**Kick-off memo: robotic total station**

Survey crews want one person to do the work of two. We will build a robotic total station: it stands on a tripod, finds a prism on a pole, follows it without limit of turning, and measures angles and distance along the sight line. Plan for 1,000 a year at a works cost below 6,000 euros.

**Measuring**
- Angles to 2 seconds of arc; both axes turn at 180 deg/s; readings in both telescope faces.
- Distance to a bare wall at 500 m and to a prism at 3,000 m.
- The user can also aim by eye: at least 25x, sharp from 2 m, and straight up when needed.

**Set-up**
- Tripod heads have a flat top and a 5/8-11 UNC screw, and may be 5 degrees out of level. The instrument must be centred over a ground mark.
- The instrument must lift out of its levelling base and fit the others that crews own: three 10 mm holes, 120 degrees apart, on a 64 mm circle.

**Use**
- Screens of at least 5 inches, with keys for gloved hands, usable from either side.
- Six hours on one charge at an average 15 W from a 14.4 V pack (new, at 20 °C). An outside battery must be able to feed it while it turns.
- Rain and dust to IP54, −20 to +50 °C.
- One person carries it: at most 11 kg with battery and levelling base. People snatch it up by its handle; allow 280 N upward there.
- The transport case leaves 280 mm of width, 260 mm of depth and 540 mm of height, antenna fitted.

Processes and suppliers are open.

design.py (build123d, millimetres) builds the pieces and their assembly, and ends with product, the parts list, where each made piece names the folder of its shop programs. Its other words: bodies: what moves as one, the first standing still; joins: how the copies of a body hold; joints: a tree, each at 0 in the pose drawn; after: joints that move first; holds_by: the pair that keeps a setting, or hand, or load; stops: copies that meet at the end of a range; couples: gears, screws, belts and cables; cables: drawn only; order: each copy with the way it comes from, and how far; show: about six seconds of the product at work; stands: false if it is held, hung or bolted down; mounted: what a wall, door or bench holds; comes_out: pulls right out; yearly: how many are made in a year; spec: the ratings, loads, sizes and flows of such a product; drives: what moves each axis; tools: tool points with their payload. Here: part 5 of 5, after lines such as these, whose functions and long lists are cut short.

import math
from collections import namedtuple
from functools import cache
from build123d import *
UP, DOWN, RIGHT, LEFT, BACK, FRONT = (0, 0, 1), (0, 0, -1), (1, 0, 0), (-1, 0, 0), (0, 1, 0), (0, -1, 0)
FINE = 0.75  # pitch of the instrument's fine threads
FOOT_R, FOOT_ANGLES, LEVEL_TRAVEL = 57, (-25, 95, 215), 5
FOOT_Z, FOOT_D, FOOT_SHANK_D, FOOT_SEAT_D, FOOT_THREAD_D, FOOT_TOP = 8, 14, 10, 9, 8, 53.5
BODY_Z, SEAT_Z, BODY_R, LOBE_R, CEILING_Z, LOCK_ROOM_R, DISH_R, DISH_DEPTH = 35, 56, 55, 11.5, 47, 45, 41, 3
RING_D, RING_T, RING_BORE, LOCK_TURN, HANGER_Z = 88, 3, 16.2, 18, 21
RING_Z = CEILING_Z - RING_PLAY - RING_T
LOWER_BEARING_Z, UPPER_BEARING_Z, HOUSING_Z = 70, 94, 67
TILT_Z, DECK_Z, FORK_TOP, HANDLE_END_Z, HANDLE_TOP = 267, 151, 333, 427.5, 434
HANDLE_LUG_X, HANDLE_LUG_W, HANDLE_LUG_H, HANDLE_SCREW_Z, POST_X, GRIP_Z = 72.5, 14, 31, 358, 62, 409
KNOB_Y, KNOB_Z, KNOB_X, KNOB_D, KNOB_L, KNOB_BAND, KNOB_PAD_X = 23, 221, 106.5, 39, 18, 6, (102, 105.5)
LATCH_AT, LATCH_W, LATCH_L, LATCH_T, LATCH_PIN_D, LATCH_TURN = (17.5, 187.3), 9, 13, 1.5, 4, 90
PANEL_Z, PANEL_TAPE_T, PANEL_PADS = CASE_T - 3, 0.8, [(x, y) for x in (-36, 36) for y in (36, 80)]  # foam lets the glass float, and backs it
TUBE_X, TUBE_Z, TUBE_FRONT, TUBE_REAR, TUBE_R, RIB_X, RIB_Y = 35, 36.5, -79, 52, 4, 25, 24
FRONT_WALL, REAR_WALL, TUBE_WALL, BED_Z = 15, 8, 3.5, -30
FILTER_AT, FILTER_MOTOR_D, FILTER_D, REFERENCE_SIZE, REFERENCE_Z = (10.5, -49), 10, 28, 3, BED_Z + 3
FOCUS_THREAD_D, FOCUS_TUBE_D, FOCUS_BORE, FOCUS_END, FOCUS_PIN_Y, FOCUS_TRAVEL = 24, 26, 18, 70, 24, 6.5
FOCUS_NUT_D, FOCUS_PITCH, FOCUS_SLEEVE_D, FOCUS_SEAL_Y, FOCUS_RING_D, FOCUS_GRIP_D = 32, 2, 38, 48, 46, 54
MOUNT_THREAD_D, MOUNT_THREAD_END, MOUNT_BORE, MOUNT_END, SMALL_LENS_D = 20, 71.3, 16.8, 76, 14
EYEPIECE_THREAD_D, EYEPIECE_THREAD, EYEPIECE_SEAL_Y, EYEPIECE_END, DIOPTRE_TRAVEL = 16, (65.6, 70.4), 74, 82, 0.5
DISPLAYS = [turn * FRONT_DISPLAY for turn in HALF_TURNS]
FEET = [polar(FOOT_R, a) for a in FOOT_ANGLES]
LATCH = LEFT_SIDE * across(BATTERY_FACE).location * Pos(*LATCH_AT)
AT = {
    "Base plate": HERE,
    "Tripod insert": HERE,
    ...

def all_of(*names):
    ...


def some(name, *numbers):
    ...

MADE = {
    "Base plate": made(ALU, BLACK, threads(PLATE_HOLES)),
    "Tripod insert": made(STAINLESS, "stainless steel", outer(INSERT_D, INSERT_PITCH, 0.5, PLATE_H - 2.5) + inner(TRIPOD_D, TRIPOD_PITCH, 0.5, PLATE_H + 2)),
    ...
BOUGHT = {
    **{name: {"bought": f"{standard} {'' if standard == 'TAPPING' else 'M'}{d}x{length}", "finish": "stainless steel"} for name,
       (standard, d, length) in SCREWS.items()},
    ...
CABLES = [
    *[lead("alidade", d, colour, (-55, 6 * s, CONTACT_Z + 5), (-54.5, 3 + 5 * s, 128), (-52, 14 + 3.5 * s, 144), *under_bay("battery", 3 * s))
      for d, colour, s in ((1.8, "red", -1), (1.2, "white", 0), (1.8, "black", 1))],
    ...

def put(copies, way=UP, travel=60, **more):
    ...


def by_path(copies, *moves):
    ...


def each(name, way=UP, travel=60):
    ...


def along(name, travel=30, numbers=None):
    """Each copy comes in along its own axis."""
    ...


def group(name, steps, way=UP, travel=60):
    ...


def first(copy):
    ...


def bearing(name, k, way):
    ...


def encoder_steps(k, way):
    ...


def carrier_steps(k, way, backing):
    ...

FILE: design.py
AZIMUTH_STEPS = [  # the spindle stands in the housing first, so that each bearing is pressed on by its inner ring
    first("Bearing housing-1"), *group("spindle", [first("Spindle-1"), each("Spindle dowel", DOWN)], DOWN, 90), bearing("Azimuth", 1, UP), each("Inner spacer"),
    each("Bearing spacer"), bearing("Azimuth", 2, UP), put("Bearing retainer-1"), *along("Retainer screw", 30, range(1, 5)),
    by_path(["Key-1"], (5, 0, 0), (0, 0, 40)), put("Axis hub-1"), put("Code disc-1"), put("Lock nut-1"), each("Azimuth pillar"), *encoder_steps(1, UP),
    each("Azimuth stator", DOWN), each("Azimuth track ring", DOWN)]
TELESCOPE_STEPS = [
    first("Telescope body-1"), *along("Flange seal"), put(all_of("Telescope grommet", "Receiver grommet"), DOWN), put("Trim weight-1", DOWN),
    *along("Weight screw", 90, (1, 2)), each("Block dowel", UP, 90), put(["Filter motor-1", "Filter shaft-1"], DOWN),
    *group("filter", [first("Filter disc-1"), each("Reference prism", DOWN)], UP, 80),
    *group("optical block", [first("Optical block-1"), each("Splitter cube"), each("Distance receiver", DOWN), each("Camera tube"), *along("Camera screw")],
           UP, 90), *along("Block screw"),
    *group("laser", [first("Laser sleeve-1"), each("Laser", DOWN), *along("Laser screw")], DOWN), each("Cell dowel", FRONT),
    *group("objective", [first("Lens cell-1"), each("Cell seal", BACK), each("Objective", FRONT), each("Lens retainer", FRONT), each("Injection mirror", BACK),
                         each("Prism sleeve", BACK)], FRONT), *along("Cell screw"),
    *group("focus tube", [first("Focus tube-1"),
                          *group("focus slide", [first("Focus slide-1"), each("Focus lens", FRONT), each("Ball plunger", LEFT)], BACK, 70),
                          each("Focus nut", BACK), each("Focus pin", RIGHT, 30), each("Erecting prism", BACK)], BACK, 80),
    *group("reticle", [first("Reticle cell-1"), each("Reticle", BACK)], BACK), *along("Reticle screw"),
    *group("focus ring", [first("Focus ring-1"), each("Focus seal", FRONT), each("Focus grip", BACK)], BACK, 80), each("Eyepiece mount", BACK),
    *group("eyepiece", [first("Eyepiece-1"), each("Eyepiece seal", FRONT), each("Eye lens", BACK)], BACK),
    each("Distance pillar", DOWN), each("Distance board", DOWN), *along("Distance screw"),
    *group("deck", [first("Sensor deck-1"), put("Trim weight-2"), *along("Weight screw", 30, (3, 4)), each("Search module"), *along("Search screw"),
                    put(all_of("Emitter lens", "Receiver lens"), FRONT),
                    each("Aiming pillar"), each("Aiming board"), *along("Aiming screw")]), *along("Deck screw", 50), each("Aiming camera"),
    put("Cap gasket-1"), *group("upper cap", [first("Upper cap-1"), each("Search window", FRONT)]), *along("Upper cap screw", 60),
    put("Cap gasket-2", DOWN), *group("lower cap", [first("Lower cap-1"), each("Coarse sight", DOWN), *along("Sight screw", 60)], DOWN),
    *along("Lower cap screw", 60)]
ELEVATION_STEPS = [
    *along("Trunnion", 70), *along("Trunnion screw", 70),
    *carrier_steps(1, RIGHT, "Bearing shim"), *carrier_steps(2, LEFT, "Bearing spring"),
    put("Bearing retainer-2", RIGHT), *along("Retainer screw", 50, range(5, 9)),
    *along("Carrier screw", 50), each("Motor cup", LEFT), *along("Cup screw", 50), *along("Axis hub", 60, (2, 3)), each("Elevation rotor", LEFT),
    each("Elevation stator", LEFT), each("Stator ring", LEFT), *along("Stator screw"),
    put("Code disc-2", RIGHT), *along("Lock nut", 60, (2, 3)), each("Encoder pillar", RIGHT), *encoder_steps(2, RIGHT),
    each("Elevation track ring", LEFT), *along("Track screw"), each("Brush pillar", LEFT),
    *group("brushes", [first("Brush plate-1"), each("Elevation brush ring", RIGHT), *along("Brush screw")], LEFT), *along("Brush plate screw")]


def display_steps(k):
    out, count = Plane(DISPLAYS[k - 1]).z_dir, lambda n: range(n * k - n + 1, n * k + 1)
    return [put(f"Display gasket-{k}", out), put(f"Display case-{k}", out), *along("Case screw", 40, count(4)), put(f"Key board-{k}", out),
            *along("Key board screw", 30, count(6)),
            put(some("Panel pad", *count(4)), out), put(f"Bezel seal-{k}", out),
            *group(f"bezel {k}", [first(f"Display bezel-{k}"), put(f"Panel tape-{k}", -out), put(f"Touch panel-{k}", -out), put(f"Key mat-{k}", -out)], out),
            *along("Bezel screw", 30, count(4))]


def cover_steps(k, cover, way, *more):
    knob = [put([f"Knob encoder-{k}", f"Knob shaft-{k}"], -Vector(way)), put(f"Panel nut-{k}", way), put(f"Jog knob-{k}", way)]
    return [put(f"Cover gasket-{k}", way), *group(cover.lower(), [first(f"{cover}-1"), *knob, *more], way)]


INSTRUMENT_STEPS = [
    first("Fork-1"), by_path(all_of("Tilt sensor"), (0, 0, -10), (0, -80, 0)), by_path(all_of("Radio"), (0, 0, -10), (0, 80, 0)),
    *group("plummet", [first("Plummet holder-1"), each("Laser plummet"), *along("Plummet screw")], DOWN, 90), *along("Module screw", 90),
    *group("azimuth unit", AZIMUTH_STEPS, DOWN, 80), *along("Housing screw"),
    # A mandrel in the spindle's bore leads the magnet ring over the stator; the window then closes the bore
    *group("fixed base", [first("Fixed base-1"), *along("Socket"), each("Azimuth brush ring"), each("Azimuth rotor")], DOWN),
    *along("Spindle screw"), each("Plummet window", DOWN),
    *group("telescope", TELESCOPE_STEPS, UP, 200), *ELEVATION_STEPS,
    each("Servo board", RIGHT), each("Power board", LEFT), *along("Board screw", 50, range(1, 9)),
    *group("main board", [first("Main board-1"), each("Computer module", RIGHT)], RIGHT), *along("Board screw", 30, range(9, 13)),
    *display_steps(1), *display_steps(2), *cover_steps(1, "Right cover", RIGHT),
    *cover_steps(2, "Left cover", LEFT, each("Battery contacts", RIGHT), each("Door seal", LEFT), each("Coax jack"), each("Port socket", FRONT),
                 each("Port flap", FRONT), each("Latch insert", LEFT)), *along("Cover screw", 40),
    each("Battery", LEFT), each("Battery latch", LEFT), each("Latch washer", LEFT), each("Latch screw", LEFT), each("Battery door", LEFT, 30),
    *group("handle", [first("Handle-1"), each("Antenna base"), each("Antenna contact"), each("Antenna"), put("Handle end-1", RIGHT),
                      *group("left handle end", [first("Handle end-2"), each("Coax plug", DOWN)], LEFT), *along("Handle end screw", 40)]),
    *along("Handle screw", 40)]
TRIBRACH_STEPS = [
    first("Tribrach body-1"), each("Footscrew bush", DOWN), each("Play nut", DOWN), each("Level cushion"), each("Circular level"), *along("Level screw"),
    each("Stop pin", DOWN), each("Stud"), each("Wave spring", DOWN),
    {"group": "lock", "steps": [first("Lock ring-1"), each("Lock lever", DOWN), *along("Lever screw")]},
    put("@lock", DOWN, turn={"at": (0, 0, RING_Z), "axis": UP, "angle": LOCK_TURN}), each("Lock hub", DOWN)]
FOOTSCREW_STEPS = [step for k in (1, 2, 3) for step in group(f"footscrew {k}", [first(f"Footscrew-{k}"), put(f"Foot ball-{k}", DOWN), put(f"Foot spring-{k}")])]


def joined(how, *pairs):
    """Each copy of the first name to the copy of the second that has its number, or to the only one."""
    return [[a, all_of(second)[k if len(AT[second]) > 1 else 0], how] for name, second in pairs for k, a in enumerate(all_of(name))]


def hinge(name, on, moves, at, axis, **more):
    return {"name": name, "type": "hinge", "on": on, "moves": moves, "at": at, "axis": axis, **more}


FOOT_TURNS, FOCUS_TURNS, DIOPTRE_TURN = 360 * LEVEL_TRAVEL / FINE, 360 * FOCUS_TRAVEL / FOCUS_PITCH, 360 * DIOPTRE_TRAVEL / FINE
UNSCREWED = 360 * (MOUNT_THREAD_END - EYEPIECE_THREAD[0] + 0.3) / FINE  # the eyepiece comes off, for a diagonal one
TILT_POINT = (0, 0, TILT_Z)

BODIES = {
    "base plate": all_of("Base plate", "Tripod insert", "Foot rail", "Foot spring", "Spring plate", "Spring screw"),
    **{f"footscrew {k}": [f"{name}-{k}" for name in ("Footscrew", "Foot ball", "Footscrew knob", "Stop screw")] for k in (1, 2, 3)},
    "tribrach": all_of("Tribrach body", "Footscrew bush", "Play nut", "Footscrew cap", "Circular level", "Level cushion", "Level screw", "Stop pin",
                       "Wave spring", "Lock hub"),
    "lock": all_of("Lock ring", "Lock lever", "Lever screw"),
    "pedestal": all_of("Fixed base", "Stud", "Socket", "Azimuth rotor", "Azimuth brush ring", "Spindle", "Spindle screw", "Spindle dowel", "Plummet window",
                       "Azimuth inner ring", "Inner spacer") + ["Key-1", "Axis hub-1", "Lock nut-1", "Code disc-1"],
    "focus ring": all_of("Focus ring", "Focus seal", "Focus grip"),
    "focus slide": all_of("Focus slide", "Focus lens", "Focus nut", "Focus pin", "Ball plunger"),
    "eyepiece": all_of("Eyepiece", "Eyepiece seal", "Eye lens"),
    "filter": all_of("Filter shaft", "Filter disc", "Reference prism"),
    "battery latch": all_of("Battery latch"),
    **{f"{side} knob": [f"Knob shaft-{k}", f"Jog knob-{k}"] for k, side in ((1, "right"), (2, "left"))},
}
IN_TELESCOPE = all_of(*list(AT)[list(AT).index("Telescope body"):], "Trunnion", "Trunnion screw", "Bearing inner ring", "Elevation rotor",
                      "Elevation track ring", "Track screw")
IN_TELESCOPE += [copy for name in ("Key", "Axis hub", "Lock nut") for copy in some(name, 2, 3)] + ["Code disc-2"]
for body, copies in (("telescope", IN_TELESCOPE), ("alidade", all_of(*AT))):
    BODIES[body] = [copy for copy in copies if not any(copy in taken for taken in BODIES.values())]

product = {
    "name": "Robotic total station",
    "yearly": 1000,
    "pieces": {**{name: {"folder": name.lower().replace(" ", "_"), **piece} for name, piece in MADE.items()}, **BOUGHT},
    "bodies": BODIES,
    "joins": [
        *joined("press", ("Foot ball", "Footscrew"), ("Footscrew knob", "Footscrew"), ("Footscrew bush", "Tribrach body"), ("Footscrew cap", "Tribrach body"),
                ("Stop pin", "Tribrach body"), ("Jog knob", "Knob shaft"), ("Block dowel", "Telescope body"), ("Focus pin", "Focus slide"),
                ("Cell dowel", "Telescope body"), ("Ball plunger", "Focus slide"),
                ("Latch insert", "Left cover"),
                ("Telescope grommet", "Telescope body"), ("Receiver grommet", "Telescope body")),
        *joined("press", ("Azimuth inner ring", "Spindle"), ("Spindle dowel", "Spindle"), ("Bearing inner ring", "Trunnion")),
        *joined("glue", ("Foot rail", "Base plate"), ("Azimuth rotor", "Fixed base"), ("Azimuth brush ring", "Fixed base"),
                ("Azimuth stator", "Bearing housing"), ("Azimuth track ring", "Bearing housing"), ("Code disc", "Axis hub"),
                ("Plummet window", "Spindle"), ("Battery contacts", "Left cover"), ("Door seal", "Left cover"),
                ("Port socket", "Left cover"), ("Coax jack", "Left cover"), ("Antenna contact", "Antenna base"),
                ("Touch panel", "Panel tape"), ("Panel tape", "Display bezel"), ("Key mat", "Display bezel"), ("Bezel seal", "Display case"),
                ("Search window", "Upper cap"), ("Splitter cube", "Optical block"), ("Distance receiver", "Optical block"),
                ("Laser sleeve", "Telescope body"), ("Reference prism", "Filter disc"), ("Prism sleeve", "Objective"),
                ("Filter motor", "Telescope body"), ("Filter disc", "Filter shaft"), ("Objective", "Lens cell"), ("Injection mirror", "Objective"),
                ("Focus lens", "Focus slide"), ("Erecting prism", "Focus tube"), ("Reticle", "Reticle cell"), ("Eye lens", "Eyepiece"),
                ("Focus grip", "Focus ring"), ("Emitter lens", "Search module"), ("Receiver lens", "Search module")),
        ["Elevation rotor-1", "Axis hub-3", "glue"], ["Coax plug-1", "Handle end-2", "glue"],
        *[[pad, f"Key board-{k // len(PANEL_PADS) + 1}", "glue"] for k, pad in enumerate(all_of("Panel pad"))],
        *[[head, f"Encoder board-{k // 4 + 1}", "solder"] for k, head in enumerate(all_of("Read head"))], ["Computer module-1", "Main board-1", "solder"],
        ["Battery door-1", "Left cover-1", "snap"], ["Port flap-1", "Left cover-1", "snap"],
    ],
    "joints": [
        *[hinge(f"footscrew {k + 1}", "base plate", f"footscrew {k + 1}", (*p, FOOT_Z), UP, range=[-FOOT_TURNS, FOOT_TURNS]) for k, p in enumerate(FEET)],
        {"name": "levelling", "type": "slide", "on": "base plate", "moves": "tribrach", "at": (0, 0, CEILING_Z), "axis": UP,
         "range": [-LEVEL_TRAVEL, LEVEL_TRAVEL]},
        hinge("lock", "tribrach", "lock", (0, 0, RING_Z), UP, range=[0, LOCK_TURN], holds_by=["Wave spring-1", "Lock ring-1"]),
        {"name": "lift out", "type": "slide", "on": "tribrach", "moves": "pedestal", "at": (0, 0, SEAT_Z), "axis": UP, "range": [0, 25], "comes_out": True,
         "holds_by": "hand", "after": {"lock": LOCK_TURN}},
        hinge("azimuth", "pedestal", "alidade", (0, 0, LOWER_BEARING_Z + 18), UP),
        hinge("elevation", "alidade", "telescope", TILT_POINT, RIGHT),
        hinge("focus ring", "telescope", "focus ring", (0, TUBE_REAR, TILT_Z), BACK, range=[-FOCUS_TURNS, FOCUS_TURNS],
              holds_by=["Focus seal-1", "Telescope body-1"]),
        {"name": "focus", "type": "slide", "on": "telescope", "moves": "focus slide", "at": (0, FOCUS_PIN_Y, TILT_Z), "axis": BACK,
         "range": [-FOCUS_TRAVEL, FOCUS_TRAVEL]},
        {"name": "dioptre", "type": "screw", "on": "telescope", "moves": "eyepiece", "at": (0, MOUNT_END, TILT_Z), "axis": BACK, "pitch": FINE,
         "range": [-DIOPTRE_TURN, UNSCREWED], "comes_out": True, "holds_by": ["Eyepiece seal-1", "Eyepiece mount-1"]},
        hinge("battery latch", "alidade", "battery latch", tuple(LATCH.position), LEFT, range=[0, LATCH_TURN], holds_by=["Latch washer-1", "Battery latch-1"]),
        hinge("filter", "telescope", "filter", (*FILTER_AT, TILT_Z + BED_Z), UP),
        *[hinge(f"{side} knob", "alidade", f"{side} knob", (s * KNOB_PAD_X[1], KNOB_Y, KNOB_Z), RIGHT) for side, s in (("right", 1), ("left", -1))],
    ],
    "stops": [{"joint": "lock", "at": at, "between": ["Lock ring-1", "Stop pin-1"]} for at in (0, LOCK_TURN)]
             + [{"joint": "levelling", "at": LEVEL_TRAVEL, "between": ["Footscrew bush-1", "Stop screw-1"]}]
             + [{"joint": "battery latch", "at": at, "between": ["Battery latch-1", "Left cover-1"]} for at in (0, LATCH_TURN)]
             + [{"joint": "focus", "at": at, "between": ["Focus pin-1", "Focus tube-1"]} for at in (-FOCUS_TRAVEL, FOCUS_TRAVEL)]
             + [{"joint": "dioptre", "at": -DIOPTRE_TURN, "between": ["Eyepiece-1", "Eyepiece mount-1"]}],
    "couples": [
        {"follows": "levelling", "drive": "footscrew 1", "ratio": -FINE / 360, "between": ["Footscrew bush-1", "Footscrew-1"]},
        *[{"follows": f"footscrew {k}", "drive": "levelling", "ratio": -360 / FINE, "between": [f"Footscrew-{k}", f"Footscrew bush-{k}"]} for k in (2, 3)],
        {"follows": "focus", "drive": "focus ring", "ratio": -FOCUS_PITCH / 360, "between": ["Focus nut-1", "Focus ring-1"]},
    ],
    "drives": [
        {"joint": "azimuth", "by": ["Azimuth rotor-1", "Azimuth stator-1"], "rated": 0.25, "peak": 0.6, "speed": 180},
        {"joint": "elevation", "by": ["Elevation stator-1", "Elevation rotor-1"], "rated": 0.09, "peak": 0.22, "speed": 180},
        {"joint": "filter", "by": ["Filter motor-1", "Filter shaft-1"], "rated": 0.0004, "peak": 0.0006, "speed": 1800},
    ],
    "tools": [{"on": "Objective-1", "at": (0, TUBE_FRONT - 3, TILT_Z), "payload_kg": 0}],
    "cables": CABLES,
    "order": [first("Base plate-1"), each("Tripod insert"), each("Foot rail"), *FOOTSCREW_STEPS, each("Spring plate"), *along("Spring screw"),
              each("Footscrew knob"), *group("tribrach", TRIBRACH_STEPS), *along("Stop screw"), each("Footscrew cap"), *group("instrument", INSTRUMENT_STEPS)],
    "show": [
        {"move": {"azimuth": -60, "elevation": -20}, "seconds": 1}, {"move": {"azimuth": 40, "elevation": 10}, "seconds": 1},
        {"move": {"focus ring": 300, "filter": 180, "left knob": 90}, "seconds": 0.7},
        {"move": {"azimuth": 220, "elevation": 170, "filter": 360}, "seconds": 1.6}, {"move": {"azimuth": 360, "elevation": 360}, "seconds": 1.7},
    ],
    "mounted": ["Base plate-1"], "stands": False,
    "spec": {"grams": 9300, "size": [255, 235, None], "volts": 14.4, "watts": 15, "run_hours": 6, "ip": 54, "mates": [["Tripod insert-1", "5/8-11"]],
             "loads": [{"on": "Handle-1", "newtons": 280, "way": UP, "at": (0, 0, GRIP_Z)}]},  # snatched up by the handle, at 3 g
}
